Hello,

We let family holiday cottages and want a bedside piece for the children's rooms: a motorised wooden automaton that is also a night light. A round pig with wings hovers over a small lit cottage. It rises and falls, and its wings beat as it does so. We need 300 a year, some for our rooms and some to sell to guests. It should look and feel like a premium gift in real wood, though we still watch the price.

It stands on a small stick-up wall shelf, so please keep it within 130 mm wide, 80 mm deep and 170 mm tall, and under 350 g. The pig should travel 8 mm, 30 to 60 times a minute, and each wing should swing through at least 30 degrees. It must be quiet enough to run 1 m from a bed.

Guests will charge it from their own USB-C phone chargers and should be able to use it meanwhile. A charge must last 3 hours with light and movement, or 10 hours with the light alone.

The pieces get hard use. Sooner or later somebody leans on the pig, so it must take 100 N straight down, moving or not, and work afterwards. Plugs get shoved in with up to 50 N. The cottages stand unheated and damp in winter and warm in summer, and the movement must not seize. Our caretaker should be able to change the battery with an ordinary screwdriver.

Kind regards

**Design reasoning**

**A hand weighs far more than a pig**

Running loads are tiny. Lifting the pig and bending its wing hinges takes about 1.5 N at most, an estimate to be tested. The hand brings 100 N. On a crank of 4 mm throw that is 100 × 4 = 400 mN m, while a gearmotor small enough for the cottage is rated at 30 mN m. So the hand's load needs its own path to the shelf, past the gears, wherever the crank stands.

**A hollow cottage with everything in it**

The cottage is 100 mm wide, 56 mm deep and 83.5 mm to the ridge. Left solid, its beech would weigh about 7000 mm² × 56 mm × 0.0007 g/mm³ = 275 g, which leaves too little for the works. It is therefore hollowed from the rear, with a 6 mm front wall and an 8 mm floor. The motor, lamp and moving parts stand on one beech pedestal, so the mechanism can be built and tried on the bench. The battery and control board sit on the rear cover.

**Lifting, and giving way**

A cam under the rod would be simpler, but it cannot pull down a pig that sticks, and it passes the hand's load to the gears. A connecting rod pulls both ways but also passes the load on. I choose a crank pin in the level slot of an acetal yoke, because the slot can be made to give.

The slot's upper flank is a separate jaw, held shut by a spring. The spring's rate is 0.383 N/mm. Fitted at 14.45 mm from 25 mm free, it holds (25 − 14.45) × 0.383 = 4 N. That is more than running needs, so the jaw stays shut, and a steel pin in its top keeps it from tilting when the crank pin pushes off centre. Under a hand it opens by up to 8.5 mm and the force rises to 7.3 N. The worst crank torque comes just past mid-stroke: about 6.1 N × 3.9 mm = 24 mN m, under the rated 30.

The yoke then lands on the motor bracket, 0.5 mm below its lowest running position. The rod stands over the bracket's top, so the load goes straight down:
- The 5.9 mm rod sees 100 / 27.3 = 3.7 MPa, of the 50 or so that crush dry beech.
- The bracket's 3 mm roof spans 12.3 mm. Over the 11.5 mm length that the yoke covers, it sees about 18 MPa even if all the load lands in the middle; sintered nylon bears about 45.

**A guide that swelling wood cannot seize**

The roof hole could guide the wooden rod. But beech moves by about 0.4 % across the grain for each percent of moisture, so a 5 % swing changes 6 mm by 0.12 mm. That uses up a bearing's play. The rod therefore runs clear in a 7.5 mm hole, and the yoke slides on a 5 mm steel pin in a 5.1 mm bore.

The crank pin pushes up to 18.3 mm to one side of this guide. With 26.9 mm of bearing length, the slide jams only above a friction of 26.9 / (2 × 18.3) = 0.73. Acetal on steel has 0.2 to 0.3. A 3 mm pin in a slot keeps the pig facing forward. A brass sleeve on the rod's foot gives the yoke's slit collar a seat that does not swell.

**Wings that need no drive**

A pull-wire inside the rod would mean a hollow rod and a hollow pig. The roof stands still while the pig moves, so a stainless wire from roof to wing gives the beat for nothing.

The wire takes hold 13.3 mm from the middle of the hinge. An 8 mm rise turns that lever from 42.6 to 4 degrees above level, which is a beat of more than 38 degrees. At 20 mm the beat would be about 27 degrees, too little. The wing drops from 59 to about 20 degrees.

Each hinge is a leather tab 0.5 mm thick, bending over 3.9 mm. Its strain is 0.25 × 0.67 rad / 3.9 = 4.3 %. It needs no pin and makes no noise. At the roof each wire ends in a soft PVC sleeve, which flexes. Sliding the wire in its sleeve before bonding matches the wings.

**Motor, battery and quiet**

Friction in the guide raises the 1.5 N to about 2.5 N, so the crank needs about 2.5 × 4 = 10 mN m. A metal-geared N20 motor at 298:1 is rated at 30 and turns at 45 rpm unloaded on 3.7 V. Under load it gives roughly 33 rpm on a nearly flat cell and 48 on a full one. A wooden box amplifies gear noise, so the motor sits on a 3 mm rubber pad, squeezed to 2.5 mm. The pad presses it against the nylon bracket, though, which still passes some noise on.

Lamp and motor draw 30 + 65 = 95 mA. A 400 mAh lithium-polymer cell gives 400 / 95 = 4.2 hours, or 13 hours for the lamp alone. While a charger is plugged in, it feeds lamp and motor directly and the cell separately. Two warm white LEDs sit on a board about 11 mm behind an opal acrylic disc, which spreads their light.

Three leads run from the control board, to cell, motor and lamp. A clamp on the pedestal takes any pull off the motor's and lamp's solder joints, and a loop lets the cover lie on the bench while plugged in. The two plugs have three and four poles and cannot be swapped.

**Making 300 a year**

This volume pays for jigs but not for moulds.
- **Flat wooden pieces** are routed, mostly in one set-up. Roof band, window frame and snout are mahogany against pale beech, and the visible wood is waxed.
- **Pig, legs, knob and pegs** are turned. The pig's angled holes are drilled in one jig.
- **Yoke and jaw** are milled from acetal, and the crank is turned from brass.
- **Bracket and cable clamp** are sintered in nylon, which allows the bracket's stepped inside without a tool.
- **Leather, rubber and diffuser** are laser-cut.
- **Dowel pins, screws, motor, cell and connectors** are bought.

**Putting it together**

The trim is glued on first. The drive is built on its pedestal, where the yoke goes down its guide pin and swings over the crank pin. The unit slides in from behind until its pedestal's nose stops on the front wall, and two screws from below hold it. The finished pig is lowered through the roof, turned to face forward and clamped from behind. The cover closes with four screws, and the wires come last. To change the cell, the caretaker removes the cover, unplugs the cell and peels it off its tape.

**Check against the brief**

- Size: met, 113 wide with the roof band, 67 deep from doorknob to wing, 160 mm tall with the wings up. Not so while charging: the plug has 80 − 64 = 16 mm behind, too little for most straight ones. The socket must move to a side, unless you can allow more depth.
- Mass: met by estimate, 250 g; to be weighed.
- Travel 8 mm: met, twice the 4 mm throw.
- 30 to 60 beats a minute: met by estimate, about 33 to 48; the low end is to be tested on a nearly flat cell.
- Wing swing of 30 degrees: met, 38.
- 3 hours and 10 hours: met on a new cell, 4.2 and 13.
- USB-C charging, and use meanwhile: met, but for the room behind the plug. The control board has a 5.1 kΩ resistor on each of the socket's two CC contacts, without which many chargers give no power.
- 100 N straight down: met over the rod, at any crank position. On the pig's middle, 8 mm behind the rod, it adds 100 × 8 / 20.2 = 40 MPa of bending, of the 110 or so that break dry beech; to be tested.
- 50 N on the plug: met. Two screws beside the socket take about 25 N each, and their 3 mm of full thread in beech holds some 300 N.
- Noise at 1 m: to be tested; if it is too loud, the bracket needs a rubber lining.
- Damp: no wood slides in the guide, but its steel pins could rust and must become stainless; a winter in an empty cottage is to be tested.
- Cold and warmth: met, 20 °C changes the guide's bore by 5 × 0.00011 × 20 = 0.01 mm, of 0.1 mm play.
- Battery change with a screwdriver: met, with a small cross-head one.
- 300 a year: met without moulds.
- Price: not costed; parts and hours must be added up before release. The pig body alone takes several set-ups.

Weak spots that stay open:
- Sideways, the rod is slender. With the pig at the top, 100 N gives 100 × 43.5 / 20.2 = 215 MPa at the roof, which breaks beech. With 8 mm less rod it would still be 100 × 35.5 / 20.2 = 176 MPa. The rod must grow to 8 mm thick, for 100 × 43.5 / 50.3 = 86 MPa, and its roof hole and collar with it.
- Only the upper flank gives. Tugging the pig upward with more than 30 / 4 = 7.5 N takes the gears past their rating. The lower flank needs a sprung jaw too, which isn't in the model yet.
- A finger under the falling pig feels about 10 N at mid-stroke, and more near the bottom. With push rod and wires 8 mm shorter, the gap between pig and roof would close to 6.6 mm and pinch a child's finger. As they are, it closes to 6.6 + 8 = 14.6 mm, or 14.1 under a hand, which is over the 12 mm that EN 71-1 asks for a child's finger. An adult's thumb can still be squeezed, until that second jaw limits the force.
- Three hours' running is about 7000 beats, so the leather's life needs a long test.
- There is no timer; the lamp burns until it is switched off or the cell is empty. Do you want one?

design.py (build123d, millimetres) builds the pieces and their assembly, and ends with product, the parts list, where each made piece names the folder of its shop programs. Its other words: bodies: what moves as one, the first standing still; joins: how the copies of a body hold; joints: a tree, each at 0 in the pose drawn; holds_by: the pair that keeps a setting, or hand, or load; loops: pins that close a linkage; springs: their two ends; cables: drawn only; order: each copy with the way it comes from, and how far; show: about six seconds of the product at work; along: threaded on before the wire is fixed; flexes: a piece that bends as the hinge; in_place: wound, tied or threaded where it sits; yearly: how many are made in a year; spec: the ratings, loads, sizes and flows of such a product; turn: leaves its place by turning; drives: what moves each axis; tools: tool points with their payload. Part 1 of 2:

FILE: design.py
"""Flying pig on a lit cottage: a motorised wooden automaton and night light.

A gearmotor turns a crank in the slot of a yoke, which lifts the pig on its rod. The wings hang on
leather hinges and are tied to the roof by wires, so they beat down as the pig rises. The slot's
upper flank is a sprung jaw, which gives under a hand and keeps its weight out of the gears.
"""
from functools import cache
from math import asin, cos, degrees, radians, sin, sqrt, tan

from build123d import *


# ---- Fits and edges
GLUE_GAP = 0.1  # a side, in glued seats
LEAD_IN, BRASS_EDGE = 0.4, 0.3
PAST_TIP, GLUE_ROOM = 1, 0.5  # blind holes go so far past a screw or pin, and past a glued peg
DRILL_POINT = 118

# ---- Cottage; heights are from the table
WIDTH, EDGE_R = 100, 4
DEPTH = 56
FRONT, BACK = -DEPTH / 2, DEPTH / 2
FOOT_D, FOOT_H, FOOT_X, FOOT_Y = 8, 1, 31, 18
# Outlines are chains of tangent arcs, (radius, degrees turned to the left).
WALL_ARCS = [(11, 81), (122, 15.5), (41, 56.5), (106, 10)]  # corner, side, shoulder, roof slope
TRIM_SEAT = 1  # band, window and door are let in so far
FRONT_WALL, FLOOR, CEILING = 6, 9, 75.5
ROOM_CORNERS, ROOM_R = [(30, FLOOR), (41, 22), (41, 45), (11, CEILING)], 8
COVER_T, COVER_RIM, COVER_GAP = 4, 5, 0.3
COVER_SCREWS = [(s * x, z) for x, z in ((38.5, 12), (30, 62)) for s in (1, -1)]
WOOD_D, WOOD_L, WOOD_HEAD, WOOD_CLEAR, WOOD_SINK, WOOD_PILOT = 2, 16, 4, 2.2, 4.2, 1.4
PAN_D, PAN_SHORT, PAN_LONG, PAN_CLEAR, PAN_PILOT = 2.2, 6.5, 9.5, 2.4, 1.5
ROOF_HOLE = 7.5  # the rod runs clear of it, and the lamp glows through the gap

# ---- Trim
BAND_TOP, BAND_T, BAND_R = 84.7, 6, 2
BAND_ARCS = [(35, -21), (154, -15), (28, -23), (7, -103), (13.5, -70), (77, 22)]
WINDOW_X, WINDOW_Z, WINDOW_D, WINDOW_T, WINDOW_R = -16, 39, 30.5, 4, 2
PANES_D, BAR_W, PANE_R = 24, 3.2, 1.2
DIFFUSER_D, DIFFUSER_T, LIGHT_HOLE = 27.5, 1.5, 25
DOOR_X, DOOR_Z, DOOR_SILL, DOOR_T, DOOR_R = 21.5, 6.5, 13.6, 4, 1.5
DOOR_ARCS = [(3.5, 79), (80, 12)]
KNOB_AT, KNOB_D, KNOB_NECK = (-3.5, 16.5), 7.6, 4.6
KNOB_PEG, KNOB_PEG_L = 3, 2.7

# ---- Pig: an egg with its nose up
PIG_Y, PIG_Z, PIG_TILT = 8, 119, 25  # the middle of its widest section; so high that a child's finger has room over the roof
PIG_ARCS = [(30, 25), (15.3, 65), (20, 5), (90, 15)]  # rump, haunch, waist, flank; the head closes it
SNOUT_W, SNOUT_H, SNOUT_T, SNOUT_SEAT, SNOUT_RISE = 13, 10, 3, 1.8, 17
NOSTRIL_X, NOSTRIL_Y, NOSTRIL_DEPTH = 2.45, 1.2, 1.5
LOBE_X, LOBE_Y, LOBE_R, POINT_Y, POINT_R = 0.8, 0.3, 0.9, -0.7, 0.55  # each nostril is a heart
EYE_D, EYE_TURN, EYE_RISE, EYE_PROUD = 2.6, 23, 41, 0.6
EYE_STEM, EYE_STEM_L = 1, 5
EAR_W, EAR_L, EAR_R, EAR_TIP_R, EAR_T = 9.5, 9, 4, 0.5, 1.2
EAR_TURN, EAR_RISE, EAR_FORWARD = 71, 55, 3
EAR_GIVE = 0.4  # the leather is pressed onto the curve of the head by so much; drawn flat
LEG_ROOT, LEG_TURN, LEG_DIP = (17.5, -12.5, 120), 42, 3  # the middle of its widest section
LEG_D, LEG_TIP_R, LEG_FLANK_R, LEG_HEEL_R = 8.2, 1.7, 13, 3
LEG_PEG, LEG_PEG_L, LEG_SEAT = 4, 7, 8.4
PIG_SOCKET, ROD_TOP = 14, 111  # the socket's depth from under the belly

# ---- Wings: x along the span from the hinge line, y to the rear, z = 0 the underside
HINGE_AT, WING_PITCH, WING_TOE, WING_LIFT = (14.5, 2.5, 138), 17, 7, 59
WING_T, WING_EDGE, WING_ROOT, WING_FRONT, WING_REAR, WING_COURSE = 3.5, 0.3, 1.5, -5.5, 7, -5
WING_ARCS = [(55, 9), (19, 52), (30, 29), (5, 95), (15, 28), (2, -50), (5.5, 85)]  # leading edge, tip, two feathers
HINGE_W, HINGE_T, HINGE_R, HINGE_ON, HINGE_SEAT = 10, 0.5, 4, 7, 0.2  # thin calf
HINGE_IN, HINGE_SAW = 4.5, 12  # its round end is glued in the kerf of a slitting saw
HINGE_FREE, HINGE_RELIEF = (-1.2, 2.7), 0.5  # it bends from the body to the end of a relief under the wing's root
PEG_AT, PEG_D, PEG_L, PEG_TIP_D, PEG_TIP_R = (13.5, 3), 4.2, 4.2, 2.6, 1
PEG_HOLE, PEG_HOLE_Z, PEG_HOLE_RISE, PEG_HOLE_PAST = 1.6, 1.45, 35, 0.3  # two holes meet in a V
PEG_TENON, PEG_TENON_L = 2.5, 2.2
WIRE_D, NECK_R = 0.8, 1.2
HOOK_R, HOOK_WRAP = 2.1, 190
HOOK_OUT, HOOK_REARWARD, HOOK_OFFSET = 3.8, 0.35, 0.8  # its middle: off the wing, behind the peg, inboard of the stem
ANCHOR_X, ANCHOR_Z = 30, 73
WING_RANGE, FOOT_SWAY = (-5, 45), 6  # some degrees more each way than the crank asks
TUBE_D, TUBE_BORE, TUBE_L = 2, 0.85, 13  # its bore is bonded on pin and wire
TUBE_SEAT, TUBE_SUNK, TUBE_GRIP, ANCHOR_L, ANCHOR_TOP = 2.3, 1.5, 5.5, 12, 4

# ---- Lift: the yoke slides on a guide pin, and a steady pin in a slot keeps it from turning
ROD_D = 6
SLEEVE_D, SLEEVE_L = 7, 16  # brass tube, bonded over the rod's foot
CRANK_Z, THROW = 35, 4
CRANK_D, CRANK_T, CRANK_PIN_HOLE, SET_SCREW, SET_SCREW_L = 15, 6, 1.98, 2, 6
PIN_D, CRANK_PIN_L, PIN_PLAY = 2, 12, 0.1
GUIDE_PIN_D, GUIDE_PIN_L, GUIDE_PIN_AT, GUIDE_PIN_Z = 5, 50, (13.5, -12), 14
STEADY_PIN_D, STEADY_PIN_L, STEADY_PIN_AT, STEADY_PIN_Z, STEADY_SLOT = 3, 40, (-12, -8), 17, (5, 3.2)
YOKE_W, YOKE_T, YOKE_SLOT, YOKE_Z, YOKE_GAP, YOKE_R, YOKE_INNER_R = 18, 5, 10.6, 28, 1.5, 2, 2.6
ARM_W, ARM_Z, ARM_T, ARM_SOCKET, HUB_W, TAIL_W = 12, 43.5, 12, 10, 9, 7
COLLAR_X, SLIT_W, YOKE_SCREW_X, YOKE_SCREW_L, YOKE_PILOT = 10.5, 2.6, 7, 13, 1.7  # a slit collar grips the rod's sleeve
STOP_GAP = 0.5  # under a hand the jaw gives, until the yoke lands on the bracket so far below its lowest place
OPENING_W, OPENING_TOP, OPENING_DEPTH, OPENING_R = 14, 52, 6, 0.8  # over the slot, for jaw and spring
JAW_H, JAW_R, JAW_LEAD_IN, JAW_PIN_D, JAW_PIN_L, JAW_HOLE = 5.5, 1, 0.8, 2.5, 22, (2.45, 3.5)
SPRING_WIRE, SPRING_D, SPRING_COILS, SPRING_FREE = 0.45, 5.4, 9, 25  # holds the jaw shut with 4 N; 7.3 N when it has given most

# ---- Drive: N20 gearmotor, 12 x 10, with a 3 mm D-shaft
MOTOR_Y, MOTOR_W, MOTOR_H, GEARBOX_L, MOTOR_L = -3.5, 12, 10, 9, 24
SHAFT_D, SHAFT_PLAY, SHAFT_FLAT, SHAFT_L, FLAT_L, BUSH_D, BUSH_L = 3, 0.02, 2.5, 10, 8, 4, 0.7
GEAR_PLATE_T, GEARS_D, POST_D, END_BOSS_D, END_BOSS_L, TAG_X, TAG_SIZE = 1, 8.8, 2, 5, 1, 4, (0.4, 1.5, 1.8)
PAD_T, PAD_W, PAD_L, PAD_R = 3, 11, 14, 1  # 40 Shore A, squeezed to 2.5
SHIM_T = 0.5  # keeps the rubber out of the gears
BRACKET_L, BRACKET_W, BRACKET_WALL, BRACKET_FOOT, BRACKET_LIP, BRACKET_PLAY, BRACKET_SCREW_X = 14, 29, 2.5, 3.5, 2, 0.3, 11.2
PEDESTAL_LEFT, PEDESTAL_RIGHT, PEDESTAL_FRONT, PEDESTAL_REAR, PEDESTAL_R = -22, 22, -13, 13, 3.2
NOSE_LEFT = -7  # the pedestal's nose stops on the front wall
DOWEL_D, DOWEL_L, DOWEL_AT, DOWEL_OUT, DOWEL_PLAY = 5, 12, (2, 17), 3, 0.2  # locates the nose in the front wall
PEDESTAL_SCREWS = [(-15, 4), (5, 4)]
CLAMP_SIZE, CLAMP_Z, GROOVE_X, GROOVE_W, GROOVE_DEPTH = (15, 6, 3), 20.5, 4.5, 2.4, 0.7

# ---- Electrics; places on a board are from its middle
BOARD_T, BOARD_R = 1.6, 2
LAMP_W, LAMP_H, LAMP_Z = 11, 34, 27.5
LAMP_SCREWS, LAMP_LEADS = [(0, -13.5), (0, -5.5)], [(-3, 1), (0, 1)]
CONTROL_W, CONTROL_H, CONTROL_X, CONTROL_Z = 26, 34, 21.5, 33
CONTROL_SCREWS, BOSS_D, BOSS_H, BOSS_PILOT = [(9, 13), (9, -13), (-9, -13)], 7, 5, 5.6
USB_AT, SWITCH_AT, CHARGE_LAMP_AT = (0, -12.5), (-3.5, 13), (9, -7.8)
USB_W, USB_H, USB_L = 8.94, 3.26, 7.5  # upright USB Type-C receptacle
USB_MOUTH, USB_DEPTH, USB_TONGUE = (8.34, 2.56), 6.2, (6.69, 0.7, 6.3)  # USB Type-C
USB_OPENING, USB_RELIEF, RELIEF_R, RELIEF_DEPTH = (9.5, 3.8), (14, 8), 2, 2  # clears a USB Type-C plug body
SWITCH_SIZE, SWITCH_KNOB, SWITCH_KNOB_L, SWITCH_TRAVEL = (12.6, 4.3, 4.7), 2, 4, 4  # off, lamp, lamp and motor
SWITCH_LUGS, SWITCH_LUG_HOLE, SWITCH_OPENING, CHARGE_LAMP_HOLE = 12.2, 1.5, (8.5, 3.4), 2
SWITCH_PINS, SWITCH_ROWS, SWITCH_PIN_HOLE = (-4, -2, 0, 4), 2, 0.8  # SS-23D07: the third pin of each row, in the middle, is its common
CELL_SOCKET_AT, CELL_POLES, LEAD_SOCKET_AT, LEAD_POLES = (-8, 6), 3, (-7, -0.2), 4  # no plug fits the other socket
PH_PITCH, PH_W, PH_H, PH_PLUG_H, PH_OFFSET = 2, 4.5, 6, 8, 0.55  # JST PH
PH_WALL, PH_FLOOR, PH_GRIP = 0.5, 1.5, 0.04
CELL_SIZE, CELL_R, CELL_X, CELL_Z, TAPE_SIZE = (25, 35, 5), 1.5, -20.5, 33, (20, 28, 1)
LEAD_D, LEAD_PITCH, LEAD_BEND, LEAD_Y, LOOP_Y = 0.9, 1.1, 3.2, 15, -18  # 28 AWG, laid behind rod and pedestal and looped beside it

# ---- Sizes that follow from those above
UP = (Align.CENTER, Align.CENTER, Align.MIN)
DOWN = (Align.CENTER, Align.CENTER, Align.MAX)
ROOM_FRONT, ROOM_BACK = FRONT + FRONT_WALL, BACK - COVER_T
CRANK_FRONT = MOTOR_Y - SHAFT_L
YOKE_FRONT = CRANK_FRONT - YOKE_GAP - YOKE_T
YOKE_BACK, YOKE_TOP = YOKE_FRONT + YOKE_T, ARM_Z + ARM_T
SLOT_Z, SLOT_H = CRANK_Z - THROW, PIN_D + PIN_PLAY
JAW_Y, JAW_Z = YOKE_FRONT + YOKE_T / 2, SLOT_Z + SLOT_H / 2
SPRING_Z = JAW_Z + JAW_H
ROD_Z = YOKE_TOP - ARM_SOCKET
HUB_LEFT, HUB_BACK = GUIDE_PIN_AT[0] - HUB_W / 2, GUIDE_PIN_AT[1] + HUB_W / 2
SHIM_Z = CRANK_Z - MOTOR_H / 2 - SHIM_T
PEDESTAL_TOP = CRANK_Z - CRANK_D / 2 - STOP_GAP
COVER_PILOT_L, PEDESTAL_PILOT_L = WOOD_L - COVER_T + PAST_TIP, WOOD_L + FOOT_H - FLOOR + PAST_TIP
BRACKET_PILOT_L, LAMP_PILOT_L = PAN_LONG - BRACKET_FOOT + PAST_TIP, PAN_LONG - BOARD_T + PAST_TIP
DIFFUSER_SEAT = DIFFUSER_D + 4 * GLUE_GAP
CLAMP_PILOT_L = PAN_LONG - CLAMP_SIZE[2] + PAST_TIP
YOKE_HOLES = [(PAN_CLEAR, ARM_W / 2), (YOKE_PILOT, YOKE_SCREW_L + PAST_TIP)]  # diameter, depth
YOKE_SOCKET, YOKE_BORE, JAW_PIN_BORE = SLEEVE_D + GLUE_GAP / 2, GUIDE_PIN_D + PIN_PLAY, JAW_PIN_D + 2 * PIN_PLAY
SLIT = [(SLIT_W / 2 - SLEEVE_D / 2, 0), (COLLAR_X, 0)]  # the middles of its round ends
PIN_HOLES = [(GUIDE_PIN_AT, GUIDE_PIN_D + GLUE_GAP / 2, PEDESTAL_TOP - GUIDE_PIN_Z),
             (STEADY_PIN_AT, STEADY_PIN_D + GLUE_GAP / 2, PEDESTAL_TOP - STEADY_PIN_Z)]  # place, diameter, depth
DOWEL_HOLE = (DOWEL_D + GLUE_GAP / 2, DOWEL_L - DOWEL_OUT)
POINT_SLOPE = tan(radians(90 - DRILL_POINT / 2))
HINGE_UNDER, HINGE_SLOT = HINGE_SEAT - HINGE_T, HINGE_T + GLUE_GAP
EYE_HOLE = (EYE_STEM + GLUE_GAP / 2, EYE_STEM_L + GLUE_ROOM)
LEG_CONE = ((LEG_D - LEG_PEG + GLUE_GAP) / 2 - LEG_HEEL_R * (1 - cos(radians(DRILL_POINT / 2)))) * POINT_SLOPE
LEG_SUNK = LEG_CONE + LEG_HEEL_R * sin(radians(DRILL_POINT / 2))  # from its widest section to its peg
LEG_SEAT_Z = (LEG_SEAT - LEG_PEG + GLUE_GAP) / 2 * POINT_SLOPE  # the rim of the cone that the seat's drill leaves
LEG_HOLES = [(LEG_SEAT, LEG_D - LEG_SEAT_Z), (LEG_PEG, LEG_D + LEG_PEG_L + GLUE_ROOM)]  # diameter, depth from a leg's width above the seat
BRACKET_SCREWS = [(s * BRACKET_SCREW_X, MOTOR_Y + BRACKET_L / 2) for s in (1, -1)]


def heading(degrees_):
    return Vector(cos(radians(degrees_)), sin(radians(degrees_)))


def walk(start, course, arcs):
    """The point and the course at the end of a chain of arcs."""
    point = Vector(start)
    for radius, turn in arcs:
        point += heading(course + turn / 2) * 2 * radius * sin(radians(abs(turn) / 2))
        course += turn
    return point, course


def to_middle(start, course, arcs, last_course=180):
    """The chain with one more arc, which ends square to the line x = 0."""
    point, course = walk(start, course, arcs)
    return [*arcs, (point.X / sin(radians(abs(last_course - course))), last_course - course)]


def draw_arcs(start, course, arcs):
    """Draws a chain of arcs in the open BuildLine and gives its end."""
    for k, (radius, turn) in enumerate(arcs):
        point, way = walk(start, course, arcs[:k])
        JernArc(point, heading(way), radius, turn)
    return walk(start, course, arcs)[0]


def aim(turn, rise):
    """The direction so many degrees to the right of straight ahead, and above level."""
    return Vector(sin(radians(turn)) * cos(radians(rise)), -cos(radians(turn)) * cos(radians(rise)), sin(radians(rise)))


def facing_front(x, y, z):
    return Location((x, y, z), (90, 0, 0))


def facing_back(x, y, z):
    return Plane((x, y, z), x_dir=(-1, 0, 0), z_dir=(0, 1, 0)).location


def spot(place, x=0, y=0, z=0):
    return (place * Pos(x, y, z)).position


def way(place, x=0, y=0, z=0):
    return spot(place, x, y, z) - place.position


# The pig's body: z runs from rump to nose.
BODY = Location((0, PIG_Y, PIG_Z), (90 - PIG_TILT, 0, 0))
RUMP = (0, -walk((0, 0), 0, PIG_ARCS[:2])[0].Y)
PIG_PROFILE = to_middle(RUMP, 0, PIG_ARCS)
NOSE, HEAD_R = walk(RUMP, 0, PIG_PROFILE)[0].Y, PIG_PROFILE[-1][0]
HEAD = spot(BODY, z=NOSE - HEAD_R)
EYE_SEAT = EYE_D * sqrt(2)  # the 90 degree countersink that an eye lies in, at the eye's middle


def on_head(turn, rise, proud):
    """A place on the head, z outward and x level."""
    out = aim(turn, rise)
    return Plane(HEAD + out * (HEAD_R + proud), x_dir=aim(turn + 90, 0), z_dir=out).location


SNOUT = on_head(0, SNOUT_RISE, -SNOUT_SEAT)
CONTROL = facing_back(CONTROL_X, ROOM_BACK - BOSS_H - BOARD_T, CONTROL_Z)
LAMP = facing_front(WINDOW_X, PEDESTAL_FRONT, LAMP_Z)
MOTOR = facing_front(0, MOTOR_Y, CRANK_Z)
CRANK = facing_front(0, CRANK_FRONT + CRANK_T, CRANK_Z)
CLAMP = facing_back(0, PEDESTAL_REAR, CLAMP_Z)
YOKE_SCREW = facing_back(YOKE_SCREW_X, ARM_W / 2, ARM_Z + ARM_T / 2)
JAW_PIN_SEAT = Location((0, JAW_H, YOKE_T / 2), (-90, 0, 0))  # on the jaw
DOWEL = facing_front(DOWEL_AT[0], ROOM_FRONT, DOWEL_AT[1])
CELL = facing_front(CELL_X, ROOM_BACK - TAPE_SIZE[2], CELL_Z)
DOOR = facing_front(DOOR_X, FRONT + TRIM_SEAT, DOOR_Z)
SIDES = (1, -1)  # right, left


def eye_place(side):
    return on_head(side * EYE_TURN, EYE_RISE, EYE_PROUD)


def ear_place(side):
    """Under the ear, y to the rear."""
    out = aim(side * EAR_TURN, EAR_RISE)
    return Plane(HEAD + out * (HEAD_R - EAR_GIVE), x_dir=Vector(0, 1, 0).cross(out), z_dir=out).location


def leg_place(side):
    """Where the leg's peg enters its hole."""
    return Plane((side * LEG_ROOT[0], *LEG_ROOT[1:]), z_dir=aim(side * LEG_TURN, -LEG_DIP)).offset(-LEG_SUNK).location


def wing_place(side):
    """The hinge line follows the pig's flank."""
    return Pos(side * HINGE_AT[0], *HINGE_AT[1:]) * Rot(X=-WING_PITCH) * Rot(Z=90 - side * (90 + WING_TOE)) * Rot(Y=-WING_LIFT)


def peg_place(side):
    return wing_place(side) * Location((PEG_AT[0], side * PEG_AT[1], 0), (180, 0, 0))


def hook_centre(side):
    return spot(peg_place(side), 0, -side * HOOK_REARWARD, HOOK_OUT)


HOOK_REACH = (hook_centre(1) - Vector(ANCHOR_X, 0, ANCHOR_Z)).length
HOOK_LEAN = degrees(asin(HOOK_OFFSET / HOOK_REACH))


def anchor_place(side):
    """Where the wire's line meets the roof: z up the wire, x outward."""
    foot = Vector(side * ANCHOR_X, 0, ANCHOR_Z)
    up = (hook_centre(side) - foot).normalized()
    return Plane(foot, x_dir=Vector(0, side, 0).cross(up), z_dir=up).location * Rot(Y=HOOK_LEAN)


WIRE_START = TUBE_L - TUBE_SUNK - TUBE_GRIP
NECK_TURN = 90 - degrees(asin((NECK_R - HOOK_OFFSET) / (NECK_R + HOOK_R)))
WIRE_STEM = HOOK_REACH * cos(radians(HOOK_LEAN)) - WIRE_START - (NECK_R + HOOK_R) * sin(radians(NECK_TURN))
HOOK_ARCS = [(NECK_R, NECK_TURN), (HOOK_R, -NECK_TURN - 90), (HOOK_R, 90 - HOOK_WRAP)]


# ---------------------------------------------------------------- outlines
def corners(sketch, points):
    return [sketch.vertices().sort_by_distance(point)[0] for point in points]


def mirrored_outline(start, course, arcs, last_course=180):
    with BuildSketch() as sketch:
        with BuildLine():
            if start[0]:
                Line((0, start[1]), start)
            draw_arcs(start, course, to_middle(start, course, arcs, last_course))
            mirror(about=Plane.YZ)
        make_face()
    return sketch.sketch


@cache
def cottage_outline(inset=0):
    (corner_r, corner_turn), (side_r, _) = WALL_ARCS[:2]
    bulge = walk((0, 0), 0, [(corner_r, corner_turn), (side_r, 90 - corner_turn)])[0].X
    return mirrored_outline((WIDTH / 2 - bulge, FOOT_H + inset), 0, [(r - inset, turn) for r, turn in WALL_ARCS])


@cache
def room_outline():
    with BuildSketch() as sketch:
        Polygon(*ROOM_CORNERS, *[(-x, z) for x, z in reversed(ROOM_CORNERS)], align=None)
        fillet(sketch.vertices(), ROOM_R)
    return sketch.sketch


@cache
def band_outline(gap=0):
    return mirrored_outline((0, BAND_TOP + gap), 0, [(r + gap if turn < 0 else r - gap, turn) for r, turn in BAND_ARCS], -180)


@cache
def door_outline(gap=0):
    return mirrored_outline((DOOR_SILL / 2, -gap), 0, [(r + gap, turn) for r, turn in DOOR_ARCS])


@cache
def panes_outline():
    with BuildSketch() as sketch:
        Circle(PANES_D / 2)
        Rectangle(PANES_D, BAR_W, mode=Mode.SUBTRACT)
        Rectangle(BAR_W, PANES_D, mode=Mode.SUBTRACT)
        fillet(sketch.vertices(), PANE_R)
    return sketch.sketch


@cache
def nostrils_outline():
    with BuildSketch() as heart:
        with BuildLine():
            lobe = CenterArc((LOBE_X, LOBE_Y), LOBE_R, -90, 360, mode=Mode.PRIVATE)
            apart = Vector(LOBE_X, LOBE_Y - POINT_Y)
            lean = degrees(asin(apart.Y / apart.length) - asin((LOBE_R - POINT_R) / apart.length))
            cleft = (0, LOBE_Y + sqrt(LOBE_R**2 - LOBE_X**2))
            point = JernArc((0, POINT_Y - POINT_R), (1, 0), POINT_R, lean)
            flank = Line(point @ 1, lobe.arc_center + heading(lean - 90) * LOBE_R)
            TangentArc(flank @ 1, cleft, tangent=flank % 1)
            mirror(about=Plane.YZ)
        make_face()
    with BuildSketch() as sketch:
        with Locations((NOSTRIL_X, NOSTRIL_Y), (-NOSTRIL_X, NOSTRIL_Y)):
            add(heart.sketch)
    return sketch.sketch


@cache
def ear_outline():
    with BuildSketch() as sketch:
        with Locations((0, EAR_L / 2 - EAR_FORWARD)):
            Rectangle(EAR_W, EAR_L)
        fillet(sketch.vertices().group_by(Axis.Y)[-1], EAR_R)
        fillet(sketch.vertices().group_by(Axis.Y)[0], EAR_TIP_R)
    return sketch.sketch


@cache
def wing_outline():
    with BuildSketch() as sketch:
        with BuildLine():
            root_front, root_rear = (WING_ROOT, WING_FRONT), (WING_ROOT, WING_REAR)
            end = draw_arcs(root_front, WING_COURSE, WING_ARCS)
            TangentArc(end, root_rear, tangent=heading(walk(root_front, WING_COURSE, WING_ARCS)[1]))
            Line(root_rear, root_front)
        make_face()
    return sketch.sketch


@cache
def hinge_outline(gap=0):
    with BuildSketch() as sketch:
        with Locations(((HINGE_ON - HINGE_IN) / 2, 0)):
            Rectangle(HINGE_ON + HINGE_IN + 2 * gap, HINGE_W + 2 * gap)
        fillet(sketch.vertices().group_by(Axis.X)[-1], HINGE_R + gap)
        fillet(sketch.vertices().group_by(Axis.X)[0], HINGE_R + gap)
    return sketch.sketch


@cache
def yoke_outline():
    """The yoke from above: leg in front, hub on the right, collar behind, and a tail to the steady pin."""
    hub_right = HUB_LEFT + HUB_W
    tail_end, tail_front, tail_back = STEADY_PIN_AT[0] - STEADY_SLOT[0], STEADY_PIN_AT[1] - TAIL_W / 2, STEADY_PIN_AT[1] + TAIL_W / 2
    inner = [(COLLAR_X, HUB_BACK), (-ARM_W / 2, tail_back), (-YOKE_W / 2, tail_front)]
    outer = [(hub_right, YOKE_FRONT), (hub_right, HUB_BACK), (COLLAR_X, ARM_W / 2), (-ARM_W / 2, ARM_W / 2), (tail_end, tail_back), (tail_end, tail_front)]
    with BuildSketch() as sketch:
        Polygon((-YOKE_W / 2, YOKE_FRONT), *outer[:2], inner[0], *outer[2:4], inner[1], *outer[4:], inner[2], align=None)
        fillet(corners(sketch, inner), YOKE_INNER_R)
        fillet(corners(sketch, [*outer[:2], *outer[3:]]), YOKE_R)
    return sketch.sketch


@cache
def under_arm_outline(past=YOKE_T):
    """What is cut away under the arm, between leg and hub; it reaches so far past the yoke."""
    box = yoke_outline().bounding_box()
    left, right, back = box.min.X - past, box.max.X + past, box.max.Y + past
    with BuildSketch() as sketch:
        Polygon((left, YOKE_BACK), (HUB_LEFT, YOKE_BACK), (HUB_LEFT, HUB_BACK), (right, HUB_BACK), (right, back), (left, back), align=None)
        fillet(corners(sketch, [(HUB_LEFT, YOKE_BACK)]), YOKE_INNER_R)
    return sketch.sketch


@cache
def pedestal_outline():
    rounded = [(PEDESTAL_RIGHT, ROOM_FRONT), (PEDESTAL_RIGHT, PEDESTAL_REAR), (PEDESTAL_LEFT, PEDESTAL_REAR)]
    nose = [(NOSE_LEFT, PEDESTAL_FRONT), (NOSE_LEFT, ROOM_FRONT)]
    with BuildSketch() as sketch:
        Polygon(*rounded, (PEDESTAL_LEFT, PEDESTAL_FRONT), *nose, align=None)
        fillet(corners(sketch, [*rounded, *nose]), PEDESTAL_R)
    return sketch.sketch


@cache
def opening_outline():
    """From the front, about the slot's middle: the slot, and the opening over it, on whose shoulders the jaw rests."""
    with BuildSketch() as sketch:
        Rectangle(YOKE_SLOT, SLOT_H)
        with Locations((0, SLOT_H / 2)):
            Rectangle(OPENING_W, OPENING_TOP - JAW_Z, align=(Align.CENTER, Align.MIN))
        fillet([v for v in sketch.vertices() if v.Y < 0 or abs(v.X) > YOKE_SLOT / 2 + OPENING_R], OPENING_R)
    return sketch.sketch


@cache
def jaw_outline():
    with BuildSketch() as sketch:
        RectangleRounded(OPENING_W - 2 * PIN_PLAY, JAW_H, JAW_R, align=(Align.CENTER, Align.MIN))
    return sketch.sketch


# Half sections of the turned pieces: x is the radius.
def draw_tenon(diameter, end, shoulder):
    """From the axis along a glued tenon with its lead-in, to the shoulder's inner corner."""
    r = (diameter - GLUE_GAP) / 2
    Polyline((0, end), (r - LEAD_IN, end), (r, end + LEAD_IN), (r, shoulder))
    return r, shoulder


def knob_section():
    under = 90 - degrees(asin(KNOB_NECK / KNOB_D))
    with BuildSketch() as sketch:
        with BuildLine():
            Line(draw_tenon(KNOB_PEG, -KNOB_PEG_L, 0), (KNOB_NECK / 2, 0))
            Line(draw_arcs((KNOB_NECK / 2, 0), 90 - under, [(KNOB_D / 2, under), (KNOB_D / 2, 90)]), (0, -KNOB_PEG_L))
        make_face()
    return sketch.sketch


def pig_section():
    with BuildSketch() as sketch:
        with BuildLine():
            Line(draw_arcs(RUMP, 0, PIG_PROFILE), RUMP)
        make_face()
    return sketch.sketch


def leg_section():
    """Its heel runs out in a cone, which sits in the point of the seat's drill."""
    heel = DRILL_POINT / 2
    flank = 90 - degrees(asin((LEG_FLANK_R - LEG_D / 2) / (LEG_FLANK_R - LEG_TIP_R)))
    shoulder = (LEG_D / 2 - LEG_HEEL_R * (1 - cos(radians(heel))), LEG_CONE)
    with BuildSketch() as sketch:
        with BuildLine():
            Line(draw_tenon(LEG_PEG, -LEG_PEG_L, 0), shoulder)
            Line(draw_arcs(shoulder, 90 - heel, [(LEG_HEEL_R, heel), (LEG_FLANK_R, flank), (LEG_TIP_R, 90 - flank)]), (0, -LEG_PEG_L))
        make_face()
    return sketch.sketch


def peg_section():
    with BuildSketch() as sketch:
        with BuildLine():
            Polyline(draw_tenon(PEG_TENON, -PEG_TENON_L, 0), (PEG_D / 2, 0), (PEG_TIP_D / 2, PEG_L), (0, PEG_L), (0, -PEG_TENON_L))
        make_face()
        fillet(sketch.vertices().sort_by_distance((PEG_TIP_D / 2, PEG_L))[0], PEG_TIP_R)
    return sketch.sketch


def drilled(diameter, depth):
    """A blind hole with the drill's point, from z = 0 down."""
    point = diameter / 2 * POINT_SLOPE
    return Solid.make_cylinder(diameter / 2, depth, Plane((0, 0, -depth))) + Solid.make_cone(0, diameter / 2, point, Plane((0, 0, -depth - point)))


def on_cover(at):
    """The x and z on the cover of a place on the control board."""
    return CONTROL_X - at[0], CONTROL_Z + at[1]


# ---------------------------------------------------------------- cottage
def make_cottage():
    face, rear = Plane(facing_front(0, FRONT, 0)), Plane(facing_front(0, BACK, 0))
    with BuildPart() as cottage:
        with BuildSketch(face):
            add(cottage_outline())
        extrude(amount=-DEPTH)
        ends = cottage.faces().sort_by(Axis.Y)
        fillet(ends[0].edges() + ends[-1].edges(), EDGE_R)
        # room for the works and rebate for the cover
        with BuildSketch(rear):
            add(room_outline())
        extrude(amount=DEPTH - FRONT_WALL, mode=Mode.SUBTRACT)
        with BuildSketch(rear):
            add(cottage_outline(COVER_RIM))
        extrude(amount=COVER_T, mode=Mode.SUBTRACT)
        with Locations(*[facing_back(x, ROOM_BACK, z) for x, z in COVER_SCREWS]):
            add(drilled(WOOD_PILOT, COVER_PILOT_L), mode=Mode.SUBTRACT)
        # seats for the trim
        with BuildSketch(face):
            add(band_outline(GLUE_GAP))
            with Locations((DOOR_X, DOOR_Z)):
                add(door_outline(GLUE_GAP))
            with Locations((WINDOW_X, WINDOW_Z)):
                Circle(WINDOW_D / 2 + GLUE_GAP)
        extrude(amount=-TRIM_SEAT, mode=Mode.SUBTRACT)
        with Locations(facing_front(WINDOW_X, FRONT + TRIM_SEAT, WINDOW_Z)):
            CounterBoreHole(LIGHT_HOLE / 2, DIFFUSER_SEAT / 2, DIFFUSER_T, FRONT_WALL)
        # roof holes for the rod and the wires' feet
        with Locations((0, 0, BAND_TOP)):
            Hole(ROOF_HOLE / 2, BAND_TOP - CEILING + PAST_TIP)
        for side in SIDES:
            with Locations(anchor_place(side) * Pos(Z=ANCHOR_TOP)):
                add(drilled(TUBE_SEAT, ANCHOR_TOP + TUBE_SUNK), mode=Mode.SUBTRACT)
                add(drilled(WIRE_D + GLUE_GAP / 2, ANCHOR_L), mode=Mode.SUBTRACT)
        # dowel and screws of the pedestal
        with Locations(facing_back(*DOWEL.position)):
            CounterSinkHole((DOWEL_D + DOWEL_PLAY) / 2, DOWEL_D / 2 + 2 * LEAD_IN, DOWEL_OUT + GLUE_ROOM, 90)
        with Locations(*[Location((x, y, FOOT_H), (180, 0, 0)) for x, y in PEDESTAL_SCREWS]):
            CounterSinkHole(WOOD_CLEAR / 2, WOOD_SINK / 2, FLOOR, 90)
    return cottage.part


def make_rear_cover():
    """With its bosses and openings."""
    inside, outside = Plane(facing_front(0, ROOM_BACK, 0)), Plane(facing_front(0, BACK, 0))
    with BuildPart() as cover:
        with BuildSketch(inside):
            add(cottage_outline(COVER_RIM + COVER_GAP))
        extrude(amount=-COVER_T)
        chamfer(cover.faces().sort_by(Axis.Y)[0].edges(), LEAD_IN)
        with BuildSketch(inside):
            with Locations(*map(on_cover, CONTROL_SCREWS)):
                Circle(BOSS_D / 2)
        extrude(amount=BOSS_H)
        with Locations(*[facing_front(x, ROOM_BACK - BOSS_H, z) for x, z in map(on_cover, CONTROL_SCREWS)]):
            add(drilled(PAN_PILOT, BOSS_PILOT), mode=Mode.SUBTRACT)
        with BuildSketch(outside):
            with Locations(on_cover(USB_AT)):
                SlotOverall(*USB_OPENING)
            with Locations(on_cover(SWITCH_AT)):
                SlotOverall(*SWITCH_OPENING)
            with Locations(on_cover(CHARGE_LAMP_AT)):
                Circle(CHARGE_LAMP_HOLE / 2)
        extrude(amount=COVER_T, mode=Mode.SUBTRACT)
        with BuildSketch(outside):
            with Locations(on_cover(USB_AT), on_cover(SWITCH_AT)):
                RectangleRounded(*USB_RELIEF, RELIEF_R)
        extrude(amount=RELIEF_DEPTH, mode=Mode.SUBTRACT)
        with Locations(*[facing_back(x, BACK, z) for x, z in COVER_SCREWS]):
            CounterSinkHole(WOOD_CLEAR / 2, WOOD_SINK / 2, COVER_T, 90)
    return cover.part


def make_roof_band():
    with BuildPart() as band:
        extrude(band_outline(), BAND_T, dir=(0, 0, 1))
        fillet(band.faces().sort_by(Axis.Z)[-1].edges(), BAND_R)
    return band.part


def make_window_frame():
    with BuildPart() as frame:
        Cylinder(WINDOW_D / 2, WINDOW_T, align=UP)
        fillet(frame.edges().sort_by(Axis.Z)[-1], WINDOW_R)
        extrude(panes_outline(), WINDOW_T, dir=(0, 0, 1), mode=Mode.SUBTRACT)
    return frame.part


def make_diffuser():
    with BuildPart() as diffuser:
        Cylinder(DIFFUSER_D / 2, DIFFUSER_T, align=UP)
    return diffuser.part


def make_door():
    with BuildPart() as door:
        extrude(door_outline(), DOOR_T, dir=(0, 0, 1))
        fillet(door.faces().sort_by(Axis.Z)[-1].edges(), DOOR_R)
        with Locations((*KNOB_AT, DOOR_T)):
            Hole(KNOB_PEG / 2)
    return door.part


def make_door_knob():
    with BuildPart() as knob:
        revolve(Plane.XZ * knob_section(), Axis.Z)
    return knob.part


# ---------------------------------------------------------------- pig
def make_pig_body():
    local = BODY.inverse()
    with BuildPart() as body:
        revolve(Plane.XZ * pig_section(), Axis.Z)
        with BuildSketch(Plane(local * SNOUT)):
            Ellipse(SNOUT_W / 2 + GLUE_GAP, SNOUT_H / 2 + GLUE_GAP)
        extrude(amount=SNOUT_T, mode=Mode.SUBTRACT)
        for side in SIDES:
            with Locations(local * eye_place(side)):
                add(drilled(*EYE_HOLE), mode=Mode.SUBTRACT)
                Cone(0, EYE_SEAT / 2, EYE_SEAT / 2, align=DOWN, mode=Mode.SUBTRACT)
            with Locations(local * leg_place(side) * Pos(Z=LEG_D)):
                for diameter, depth in LEG_HOLES:
                    add(drilled(diameter, depth), mode=Mode.SUBTRACT)
            # kerf for the wing's hinge
            with BuildSketch(Plane(local * hinge_slot(side))):
                SlotCenterPoint((0, HINGE_SAW), (0, HINGE_SAW / 2), HINGE_SAW)
            extrude(amount=HINGE_SLOT, mode=Mode.SUBTRACT)
        with Locations(local * Location((0, 0, ROD_TOP - PIG_SOCKET), (180, 0, 0))):
            add(drilled(ROD_D, PIG_SOCKET), mode=Mode.SUBTRACT)
    return body.part


def hinge_slot(side):
    """The deepest point of the kerf, on its lower flank: y out of it, z across it."""
    return wing_place(side) * Pos(-HINGE_IN - GLUE_ROOM, 0, HINGE_UNDER - GLUE_GAP / 2) * Rot(Z=-90)


def make_snout():
    with BuildPart() as snout:
        with BuildSketch():
            Ellipse(SNOUT_W / 2, SNOUT_H / 2)
        extrude(amount=SNOUT_T)
        chamfer(snout.faces().sort_by(Axis.Z)[-1].edges(), LEAD_IN)
        with BuildSketch(Plane.XY.offset(SNOUT_T)):
            add(nostrils_outline())
        extrude(amount=-NOSTRIL_DEPTH, mode=Mode.SUBTRACT)
    return snout.part


def make_eye():
    with BuildPart() as eye:
        Sphere(EYE_D / 2)
        Cylinder(EYE_STEM / 2, EYE_STEM_L, align=DOWN)
    return eye.part


def make_ear():
    with BuildPart() as ear:
        extrude(ear_outline(), EAR_T, dir=(0, 0, 1))
    return ear.part


def make_leg():
    with BuildPart() as leg:
        revolve(Plane.XZ * leg_section(), Axis.Z)
    return leg.part


def make_right_wing():
    with BuildPart() as wing:
        extrude(wing_outline(), WING_T, dir=(0, 0, 1))
        chamfer(wing.edges().filter_by(Axis.Z, reverse=True), WING_EDGE)
        extrude(hinge_outline(GLUE_GAP), HINGE_SEAT, dir=(0, 0, 1), mode=Mode.SUBTRACT)
        with Locations((HINGE_FREE[1], 0)):
            Box(HINGE_IN, 2 * HINGE_W, HINGE_RELIEF, align=(Align.MAX, Align.CENTER, Align.MIN), mode=Mode.SUBTRACT)
        with Locations(PEG_AT):
            Cylinder(PEG_TENON / 2, PEG_TENON_L + GLUE_GAP, align=UP, mode=Mode.SUBTRACT)
    return wing.part


def make_left_wing():
    with BuildPart() as wing:
        add(make_right_wing())
        mirror(about=Plane.XZ, mode=Mode.REPLACE)
    return wing.part


def make_wing_hinge():
    with BuildPart() as hinge:
        extrude(hinge_outline(), HINGE_T, dir=(0, 0, 1))
    return hinge.part


def peg_hole(side):
    return Location((0, 0, PEG_HOLE_Z), (0, side * (90 - PEG_HOLE_RISE), 0)) * Pos(Z=PEG_D)


def make_link_peg():
    with BuildPart() as peg:
        revolve(Plane.XZ * peg_section(), Axis.Z)
        with Locations(*map(peg_hole, SIDES)):
            add(drilled(PEG_HOLE, PEG_D + PEG_HOLE_PAST), mode=Mode.SUBTRACT)
    return peg.part


def make_link_wire():
    with BuildPart() as wire:
        with BuildLine(mode=Mode.PRIVATE) as path:
            Line((0, 0), (0, WIRE_STEM))
            draw_arcs((0, WIRE_STEM), 90, HOOK_ARCS)
        with BuildSketch():
            Circle(WIRE_D / 2)
        sweep(path=Plane.XZ * path.wire())
    return wire.part


def make_foot_sleeve():
    with BuildPart() as sleeve:
        Cylinder(TUBE_D / 2, TUBE_L, align=UP)
        Hole(TUBE_BORE / 2)
    return sleeve.part


def make_anchor_pin():
    with BuildPart() as pin:
        Cylinder(WIRE_D / 2, ANCHOR_L, align=DOWN)
    return pin.part


# ---------------------------------------------------------------- lift and drive
def make_push_rod():
    with BuildPart() as rod:
        Cylinder((ROD_D - GLUE_GAP) / 2, ROD_TOP - ROD_Z, align=UP)
        chamfer(rod.edges().filter_by(GeomType.CIRCLE), LEAD_IN)
    return rod.part


def make_rod_sleeve():
    """Gives the clamp a seat that neither swells nor splits."""
    with BuildPart() as sleeve:
        Cylinder(SLEEVE_D / 2, SLEEVE_L, align=UP)
        chamfer(sleeve.edges().sort_by(Axis.Z)[0], BRASS_EDGE)
        Hole(ROD_D / 2)
    return sleeve.part


def make_yoke():
    top = Plane.XY.offset(YOKE_TOP)
    with BuildPart() as yoke:
        with BuildSketch(top):
            add(yoke_outline())
        extrude(amount=YOKE_Z - YOKE_TOP)
        with BuildSketch(Plane.XY.offset(ARM_Z)):
            add(under_arm_outline())
        extrude(amount=-ARM_Z, mode=Mode.SUBTRACT)
        # slot, opening, and the hole that guides the jaw's pin
        with BuildSketch(Plane(facing_front(0, YOKE_FRONT, SLOT_Z))):
            add(opening_outline())
        extrude(amount=-OPENING_DEPTH, mode=Mode.SUBTRACT)
        with Locations((0, JAW_Y, YOKE_TOP)):
            CounterSinkHole(JAW_PIN_BORE / 2, JAW_PIN_BORE / 2 + BRASS_EDGE, YOKE_TOP - OPENING_TOP, 90)
        # guide bore, and the slot for the steady pin
        with Locations((*GUIDE_PIN_AT, YOKE_TOP), Location((*GUIDE_PIN_AT, YOKE_Z), (180, 0, 0))):
            CounterSinkHole(YOKE_BORE / 2, YOKE_BORE / 2 + BRASS_EDGE, YOKE_TOP - YOKE_Z, 90)
        with BuildSketch(top):
            with Locations(STEADY_PIN_AT):
                SlotOverall(*STEADY_SLOT)
        extrude(amount=-ARM_T, mode=Mode.SUBTRACT)
        # slit collar
        with Locations((0, 0, YOKE_TOP)):
            CounterSinkHole(YOKE_SOCKET / 2, YOKE_SOCKET / 2 + LEAD_IN, ARM_SOCKET, 90)
        with BuildSketch(top):
            SlotCenterPoint((Vector(SLIT[0]) + Vector(SLIT[1])) / 2, SLIT[1], SLIT_W)
        extrude(amount=-ARM_T, mode=Mode.SUBTRACT)
        with Locations(YOKE_SCREW):
            for diameter, depth in YOKE_HOLES:
                add(drilled(diameter, depth), mode=Mode.SUBTRACT)
    return yoke.part


def make_slot_jaw():
    """The slot's upper flank; its lead-in faces the crank."""
    with BuildPart() as jaw:
        extrude(jaw_outline(), YOKE_T, dir=(0, 0, 1))
        chamfer(jaw.faces().sort_by(Axis.Z)[-1].edges(), JAW_LEAD_IN)
        with Locations(JAW_PIN_SEAT):
            add(drilled(*JAW_HOLE), mode=Mode.SUBTRACT)
    return jaw.part


def make_jaw_spring():
    with BuildPart() as spring:
        Cylinder(SPRING_D / 2, OPENING_TOP - SPRING_Z, align=UP)
        Hole(SPRING_D / 2 - SPRING_WIRE)
    return spring.part


def make_crank():
    with BuildPart() as crank:
        Cylinder(CRANK_D / 2, CRANK_T, align=UP)
        Hole(SHAFT_D / 2)
        chamfer(crank.edges().filter_by(GeomType.CIRCLE), BRASS_EDGE)
        with Locations((0, -THROW, CRANK_T)):
            CounterSinkHole(CRANK_PIN_HOLE / 2, PIN_D / 2 + BRASS_EDGE, CRANK_T, 90)
        with Locations(Location((0, 0, CRANK_T / 2), (-90, 0, 0))):
            Cylinder(SET_SCREW / 2, CRANK_D, align=UP, mode=Mode.SUBTRACT)
    return crank.part


def make_pedestal():
    with BuildPart() as pedestal:
        with BuildSketch(Plane.XY.offset(FLOOR)):
            add(pedestal_outline())
        extrude(amount=PEDESTAL_TOP - FLOOR)
        for at, diameter, depth in PIN_HOLES:
            with Locations((*at, PEDESTAL_TOP)):
                Hole(diameter / 2, depth)
        with Locations(DOWEL):
            add(drilled(*DOWEL_HOLE), mode=Mode.SUBTRACT)
        with Locations(*[(x, y, PEDESTAL_TOP) for x, y in BRACKET_SCREWS]):
            add(drilled(PAN_PILOT, BRACKET_PILOT_L), mode=Mode.SUBTRACT)
        with Locations(*[Location((x, y, FLOOR), (180, 0, 0)) for x, y in PEDESTAL_SCREWS]):
            add(drilled(WOOD_PILOT, PEDESTAL_PILOT_L), mode=Mode.SUBTRACT)
        with Locations(*[LAMP * Pos(*at) for at in LAMP_SCREWS]):
            add(drilled(PAN_PILOT, LAMP_PILOT_L), mode=Mode.SUBTRACT)
        with Locations(CLAMP):
            add(drilled(PAN_PILOT, CLAMP_PILOT_L), mode=Mode.SUBTRACT)
    return pedestal.part


def make_motor_pad():
    with BuildPart() as pad:
        with BuildSketch():
            RectangleRounded(PAD_W, PAD_L, PAD_R)
        extrude(amount=PAD_T)
    return pad.part


def make_motor_shim():
    with BuildPart() as shim:
        with BuildSketch():
            RectangleRounded(PAD_W, PAD_L, PAD_R)
        extrude(amount=SHIM_T)
    return shim.part


def make_cable_clamp():
    """Presses both pairs of leads on the pedestal, so that no pull reaches their solder joints."""
    with BuildPart() as clamp:
        Box(*CLAMP_SIZE, align=UP)
        fillet(clamp.edges().filter_by(Axis.Z), PAD_R)
        with GridLocations(2 * GROOVE_X, 0, 2, 1):
            Box(GROOVE_W, CLAMP_SIZE[1], GROOVE_DEPTH, align=UP, mode=Mode.SUBTRACT)
        Hole(PAN_CLEAR / 2)
    return clamp.part


def make_motor_bracket():
    """A saddle that holds the gearbox between a lip in front and two shoulders behind; its top is the yoke's stop."""
    base, on_base = PEDESTAL_TOP - CRANK_Z, (Align.CENTER, Align.MIN)
    with BuildPart() as bracket:
        with BuildSketch(Plane.XY.offset(BRACKET_LIP)) as section:
            with Locations((0, base)):
                Rectangle(MOTOR_W + 2 * BRACKET_WALL, ARM_Z - STOP_GAP - PEDESTAL_TOP, align=on_base)
                fillet(section.vertices().group_by(Axis.Y)[-1], BRACKET_WALL)
                Rectangle(BRACKET_W, BRACKET_FOOT, align=on_base)
        extrude(amount=-BRACKET_L - BRACKET_LIP)
        with BuildSketch():
            with Locations((0, base)):
                Rectangle(MOTOR_W + BRACKET_PLAY, MOTOR_H / 2 - base, align=on_base)
        extrude(amount=-GEARBOX_L - BRACKET_PLAY, mode=Mode.SUBTRACT)
        with BuildSketch():
            SlotCenterPoint((0, base), (0, 0), MOTOR_W + BRACKET_PLAY)
            with Locations((0, MOTOR_H / 2)):
                Rectangle(BRACKET_W, BRACKET_WALL, align=on_base, mode=Mode.SUBTRACT)
        extrude(amount=-BRACKET_L, mode=Mode.SUBTRACT)
        with BuildSketch():
            SlotCenterPoint((0, base), (0, 0), BUSH_D + 2 * BRACKET_PLAY)
        extrude(amount=BRACKET_LIP, mode=Mode.SUBTRACT)
        with Locations(*[Location((s * BRACKET_SCREW_X, 0, -BRACKET_L / 2), (90, 0, 0)) for s in SIDES]):
            Hole(PAN_CLEAR / 2)
    return bracket.part


def make_gearmotor():
    stage = (GEARBOX_L - 3 * GEAR_PLATE_T) / 2
    with BuildPart() as motor:
        Box(MOTOR_W, MOTOR_H, GEARBOX_L, align=DOWN)
        with Locations(*[(0, 0, -GEARBOX_L / 2 + s * (stage + GEAR_PLATE_T) / 2) for s in SIDES]):  # the gears show between three plates
            Box(MOTOR_W, MOTOR_H, stage, mode=Mode.SUBTRACT)
            Cylinder(GEARS_D / 2, stage)
            with Locations(*[(s * (MOTOR_W / 2 - 0.6 * POST_D), s * (MOTOR_H / 2 - 0.6 * POST_D)) for s in SIDES]):
                Cylinder(POST_D / 2, stage)
        with BuildSketch(Plane.XY.offset(-GEARBOX_L)):
            Circle(MOTOR_W / 2)
            Rectangle(MOTOR_W, MOTOR_H, mode=Mode.INTERSECT)
        extrude(amount=GEARBOX_L - MOTOR_L)
        Cylinder(BUSH_D / 2, BUSH_L, align=UP)
        with Locations((0, 0, -MOTOR_L)):
            Cylinder(END_BOSS_D / 2, END_BOSS_L, align=DOWN)
            with GridLocations(2 * TAG_X, 0, 2, 1):
                Box(*TAG_SIZE, align=DOWN)
        with Locations((0, 0, BUSH_L)):
            Hole(SHAFT_D / 2 + SHAFT_PLAY, BUSH_L + GEARBOX_L / 2 + GLUE_GAP)
    return motor.part


def make_gearmotor_shaft():
    with BuildPart() as shaft:
        with Locations((0, 0, SHAFT_L)):
            Cylinder((SHAFT_D - SHAFT_PLAY) / 2, SHAFT_L + GEARBOX_L / 2, align=DOWN)
        chamfer(shaft.faces().sort_by(Axis.Z)[-1].edges(), BRASS_EDGE)
        with Locations((0, SHAFT_FLAT - SHAFT_D / 2, SHAFT_L - FLAT_L)):
            Box(SHAFT_D, SHAFT_D, FLAT_L, align=(Align.CENTER, Align.MIN, Align.MIN), mode=Mode.SUBTRACT)
    return shaft.part


# ---------------------------------------------------------------- electrics
def bare_board(width, height, screws):
    with BuildPart() as board:
        with BuildSketch():
            RectangleRounded(width, height, BOARD_R)
            with Locations(*screws):
                Circle(PAN_CLEAR / 2, mode=Mode.SUBTRACT)
        extrude(amount=BOARD_T)
    return board.part


def make_control_board():
    with BuildPart() as board:
        add(bare_board(CONTROL_W, CONTROL_H, CONTROL_SCREWS))
        with Locations(SWITCH_AT), GridLocations(SWITCH_LUGS, 0, 2, 1):
            Hole(SWITCH_LUG_HOLE / 2)
    return board.part


def make_lamp_board():
    return bare_board(LAMP_W, LAMP_H, LAMP_SCREWS)


def make_usb_socket():
    with BuildPart() as socket:
        with BuildSketch():
            SlotOverall(USB_W, USB_H)
        extrude(amount=USB_L)
        with BuildSketch(Plane.XY.offset(USB_L)):
            SlotOverall(*USB_MOUTH)
        extrude(amount=-USB_DEPTH, mode=Mode.SUBTRACT)
        Box(*USB_TONGUE, align=UP)
    return socket.part


def make_switch():
    with BuildPart() as switch:
        Box(*SWITCH_SIZE, align=UP)
        with Locations((0, 0, SWITCH_SIZE[2])):
            Box(SWITCH_KNOB + SWITCH_TRAVEL, SWITCH_KNOB + PIN_PLAY, SWITCH_KNOB, align=DOWN, mode=Mode.SUBTRACT)
    return switch.part

def make_switch_knob():
    with BuildPart() as knob:
        with Locations((0, 0, SWITCH_SIZE[2] + SWITCH_KNOB_L)):
            Box(SWITCH_KNOB, SWITCH_KNOB, SWITCH_KNOB_L + SWITCH_KNOB, align=DOWN)
        chamfer(knob.faces().sort_by(Axis.Z)[-1].edges(), SWITCH_KNOB / 10)
    return knob.part


def ph_length(poles):
    return (poles + 1) * PH_PITCH - 0.1


def ph_socket(poles):
    """The notch in one wall takes the plug's key."""
    with BuildPart() as socket:
        with Locations((0, -PH_OFFSET)):
            Box(ph_length(poles), PH_W, PH_H, align=UP)
        with Locations((0, -PH_OFFSET, PH_FLOOR)):
            Box(ph_length(poles) - 2 * PH_WALL, PH_W - 2 * PH_WALL, PH_H, align=UP, mode=Mode.SUBTRACT)
            with Locations((0, PH_W / 2)):
                Box(PH_PITCH, PH_PITCH, PH_H, align=UP, mode=Mode.SUBTRACT)
    return socket.part


def ph_plug(poles):
    with BuildPart() as plug:
        with Locations((0, -PH_OFFSET, PH_FLOOR)):
            Box(ph_length(poles) - 2 * PH_WALL + PH_GRIP, PH_W - 2 * PH_WALL, PH_H - PH_FLOOR, align=UP)
            with Locations((0, PH_W / 4)):
                Box(PH_PITCH - 2 * PIN_PLAY, PH_W / 2, PH_H - PH_FLOOR, align=UP)
        with Locations((0, -PH_OFFSET, PH_H)):
            Box(ph_length(poles), PH_W, PH_PLUG_H - PH_H, align=UP)
    return plug.part


def make_lead_socket():
    return ph_socket(LEAD_POLES)


def make_lead_plug():
    return ph_plug(LEAD_POLES)


def make_cell_socket():
    return ph_socket(CELL_POLES)


def make_cell_plug():
    return ph_plug(CELL_POLES)


def make_cell():
    with BuildPart() as cell:
        Box(*CELL_SIZE, align=UP)
        fillet(cell.edges().filter_by(Axis.Y), CELL_R)
    return cell.part


def make_cell_tape():
    with BuildPart() as tape:
        Box(*TAPE_SIZE, align=DOWN)
    return tape.part


# ---------------------------------------------------------------- standard parts
def turned(*points):
    with BuildPart() as part:
        with BuildSketch(Plane.XZ):
            Polygon(*points, align=None)
        revolve(axis=Axis.Z)
    return part.part


def cross_recess(screw, top, size):
    with BuildPart() as part:
        add(screw)
        with Locations((0, 0, top)):
            Box(size, 0.5, 0.8, align=DOWN, mode=Mode.SUBTRACT)
            Box(0.5, size, 0.8, align=DOWN, mode=Mode.SUBTRACT)
    return part.part


def make_wood_screw():
    r = WOOD_D / 2
    return cross_recess(turned((0, 0), (0, -WOOD_L), (0.1, -WOOD_L), (r, 2.4 - WOOD_L), (r, -r), (WOOD_HEAD / 2, 0)), 0, 2)


def pan_screw(length):
    r = PAN_D / 2
    return cross_recess(turned((0, 1.8), (0, -length), (0.2, -length), (r, 1.8 - length), (r, 0), (2.1, 0), (2.1, 1.1), (1.4, 1.8)), 1.8, 2.2)


def make_board_screw():
    return pan_screw(PAN_SHORT)


def make_pan_screw():
    return pan_screw(PAN_LONG)


def make_yoke_screw():
    return pan_screw(YOKE_SCREW_L)


def make_set_screw():
    with BuildPart() as screw:
        Cylinder(SET_SCREW / 2, SET_SCREW_L, align=DOWN)
        chamfer(screw.faces().sort_by(Axis.Z)[0].edges(), 0.24)
        with BuildSketch():
            RegularPolygon(0.45, 6, major_radius=False)
        extrude(amount=-1.2, mode=Mode.SUBTRACT)
    return screw.part


def dowel_pin(diameter, length):
    with BuildPart() as pin:
        Cylinder(diameter / 2, length, align=UP)
        chamfer(pin.edges().filter_by(GeomType.CIRCLE), diameter / 10)
    return pin.part


def make_crank_pin():
    return dowel_pin(PIN_D, CRANK_PIN_L)


def make_guide_pin():
    return dowel_pin(GUIDE_PIN_D, GUIDE_PIN_L)


def make_steady_pin():
    return dowel_pin(STEADY_PIN_D, STEADY_PIN_L)


def make_jaw_pin():
    return dowel_pin(JAW_PIN_D, JAW_PIN_L)


def make_locating_pin():
    return dowel_pin(DOWEL_D, DOWEL_L)


def make_foot():
    with BuildPart() as foot:
        Cone(FOOT_D / 2 - FOOT_H / 3, FOOT_D / 2, FOOT_H, align=DOWN)
    return foot.part


def under_board(at):
    return CONTROL * Location((*at, 0), (0, 180, 0))


if __name__ == "__main__":
    wood_screw, pan, board_screw, foot = make_wood_screw(), make_pan_screw(), make_board_screw(), make_foot()
    eye, ear, leg, hinge, peg = make_eye(), make_ear(), make_leg(), make_wing_hinge(), make_link_peg()
    wire, foot_sleeve, anchor_pin = make_link_wire(), make_foot_sleeve(), make_anchor_pin()
    assembly = Compound(children=[
        Location() * make_cottage(),  # Cottage-1
        facing_front(0, FRONT + TRIM_SEAT, 0) * make_roof_band(),  # Roof band-1
        facing_front(WINDOW_X, FRONT + TRIM_SEAT, WINDOW_Z) * make_window_frame(),  # Window frame-1
        facing_front(WINDOW_X, FRONT + TRIM_SEAT + DIFFUSER_T, WINDOW_Z) * make_diffuser(),  # Diffuser-1
        DOOR * make_door(),  # Door-1
        DOOR * Pos(*KNOB_AT, DOOR_T) * make_door_knob(),  # Door knob-1
        *[Pos(sx * FOOT_X, sy * FOOT_Y, FOOT_H) * foot for sx in SIDES for sy in SIDES],  # Foot
        BODY * make_pig_body(),  # Pig body-1
        SNOUT * make_snout(),  # Snout-1
        *[eye_place(side) * eye for side in SIDES],  # Eye
        *[ear_place(side) * ear for side in SIDES],  # Ear
        *[leg_place(side) * leg for side in SIDES],  # Leg
        wing_place(1) * make_right_wing(),  # Right wing-1
        wing_place(-1) * make_left_wing(),  # Left wing-1
        *[wing_place(side) * Pos(Z=HINGE_UNDER) * hinge for side in SIDES],  # Wing hinge
        *[peg_place(side) * peg for side in SIDES],  # Link peg
        *[anchor_place(side) * Pos(Z=WIRE_START) * wire for side in SIDES],  # Link wire
        *[anchor_place(side) * Pos(Z=-TUBE_SUNK) * foot_sleeve for side in SIDES],  # Foot sleeve
        *[anchor_place(side) * Pos(Z=ANCHOR_TOP) * anchor_pin for side in SIDES],  # Anchor pin
        Pos(Z=ROD_Z) * make_push_rod(),  # Push rod-1
        Location() * make_yoke(),  # Yoke-1
        YOKE_SCREW * make_yoke_screw(),  # Yoke screw-1
        Pos(Z=ROD_Z) * make_rod_sleeve(),  # Rod sleeve-1
        Pos(*GUIDE_PIN_AT, GUIDE_PIN_Z) * make_guide_pin(),  # Guide pin-1
        Pos(*STEADY_PIN_AT, STEADY_PIN_Z) * make_steady_pin(),  # Steady pin-1
        facing_back(0, YOKE_FRONT, JAW_Z) * make_slot_jaw(),  # Slot jaw-1
        Pos(0, JAW_Y, SPRING_Z) * make_jaw_spring(),  # Jaw spring-1
        Pos(0, JAW_Y, SPRING_Z - JAW_HOLE[1]) * make_jaw_pin(),  # Jaw pin-1
        DOWEL * Pos(Z=DOWEL_OUT - DOWEL_L) * make_locating_pin(),  # Locating pin-1
        Location() * make_pedestal(),  # Pedestal-1
        Pos(0, MOTOR_Y + PAD_L / 2, PEDESTAL_TOP) * make_motor_pad(),  # Motor pad-1
        Pos(0, MOTOR_Y + PAD_L / 2, SHIM_Z) * make_motor_shim(),  # Motor shim-1
        MOTOR * make_gearmotor(),  # Gearmotor-1
        MOTOR * make_gearmotor_shaft(),  # Gearmotor shaft-1
        MOTOR * make_motor_bracket(),  # Motor bracket-1
        CRANK * make_crank(),  # Crank-1
        CRANK * Pos(0, -THROW) * make_crank_pin(),  # Crank pin-1
        Pos(0, CRANK_FRONT + CRANK_T / 2, CRANK_Z + SHAFT_FLAT - SHAFT_D / 2 + SET_SCREW_L) * make_set_screw(),  # Set screw-1
        LAMP * make_lamp_board(),  # Lamp board-1
        *[Pos(x, y, PEDESTAL_TOP + BRACKET_FOOT) * pan for x, y in BRACKET_SCREWS],  # Pan screw
        *[LAMP * Pos(*at, BOARD_T) * pan for at in LAMP_SCREWS],  # Pan screw
        CLAMP * make_cable_clamp(),  # Cable clamp-1
        CLAMP * Pos(Z=CLAMP_SIZE[2]) * pan,  # Pan screw-5
        Location() * make_rear_cover(),  # Rear cover-1
        CONTROL * make_control_board(),  # Control board-1
        CONTROL * Pos(*USB_AT, BOARD_T) * make_usb_socket(),  # USB socket-1
        CONTROL * Pos(*SWITCH_AT, BOARD_T) * make_switch(),  # Switch-1
        CONTROL * Pos(SWITCH_AT[0] + SWITCH_TRAVEL / 2, SWITCH_AT[1], BOARD_T) * make_switch_knob(),  # Switch knob-1
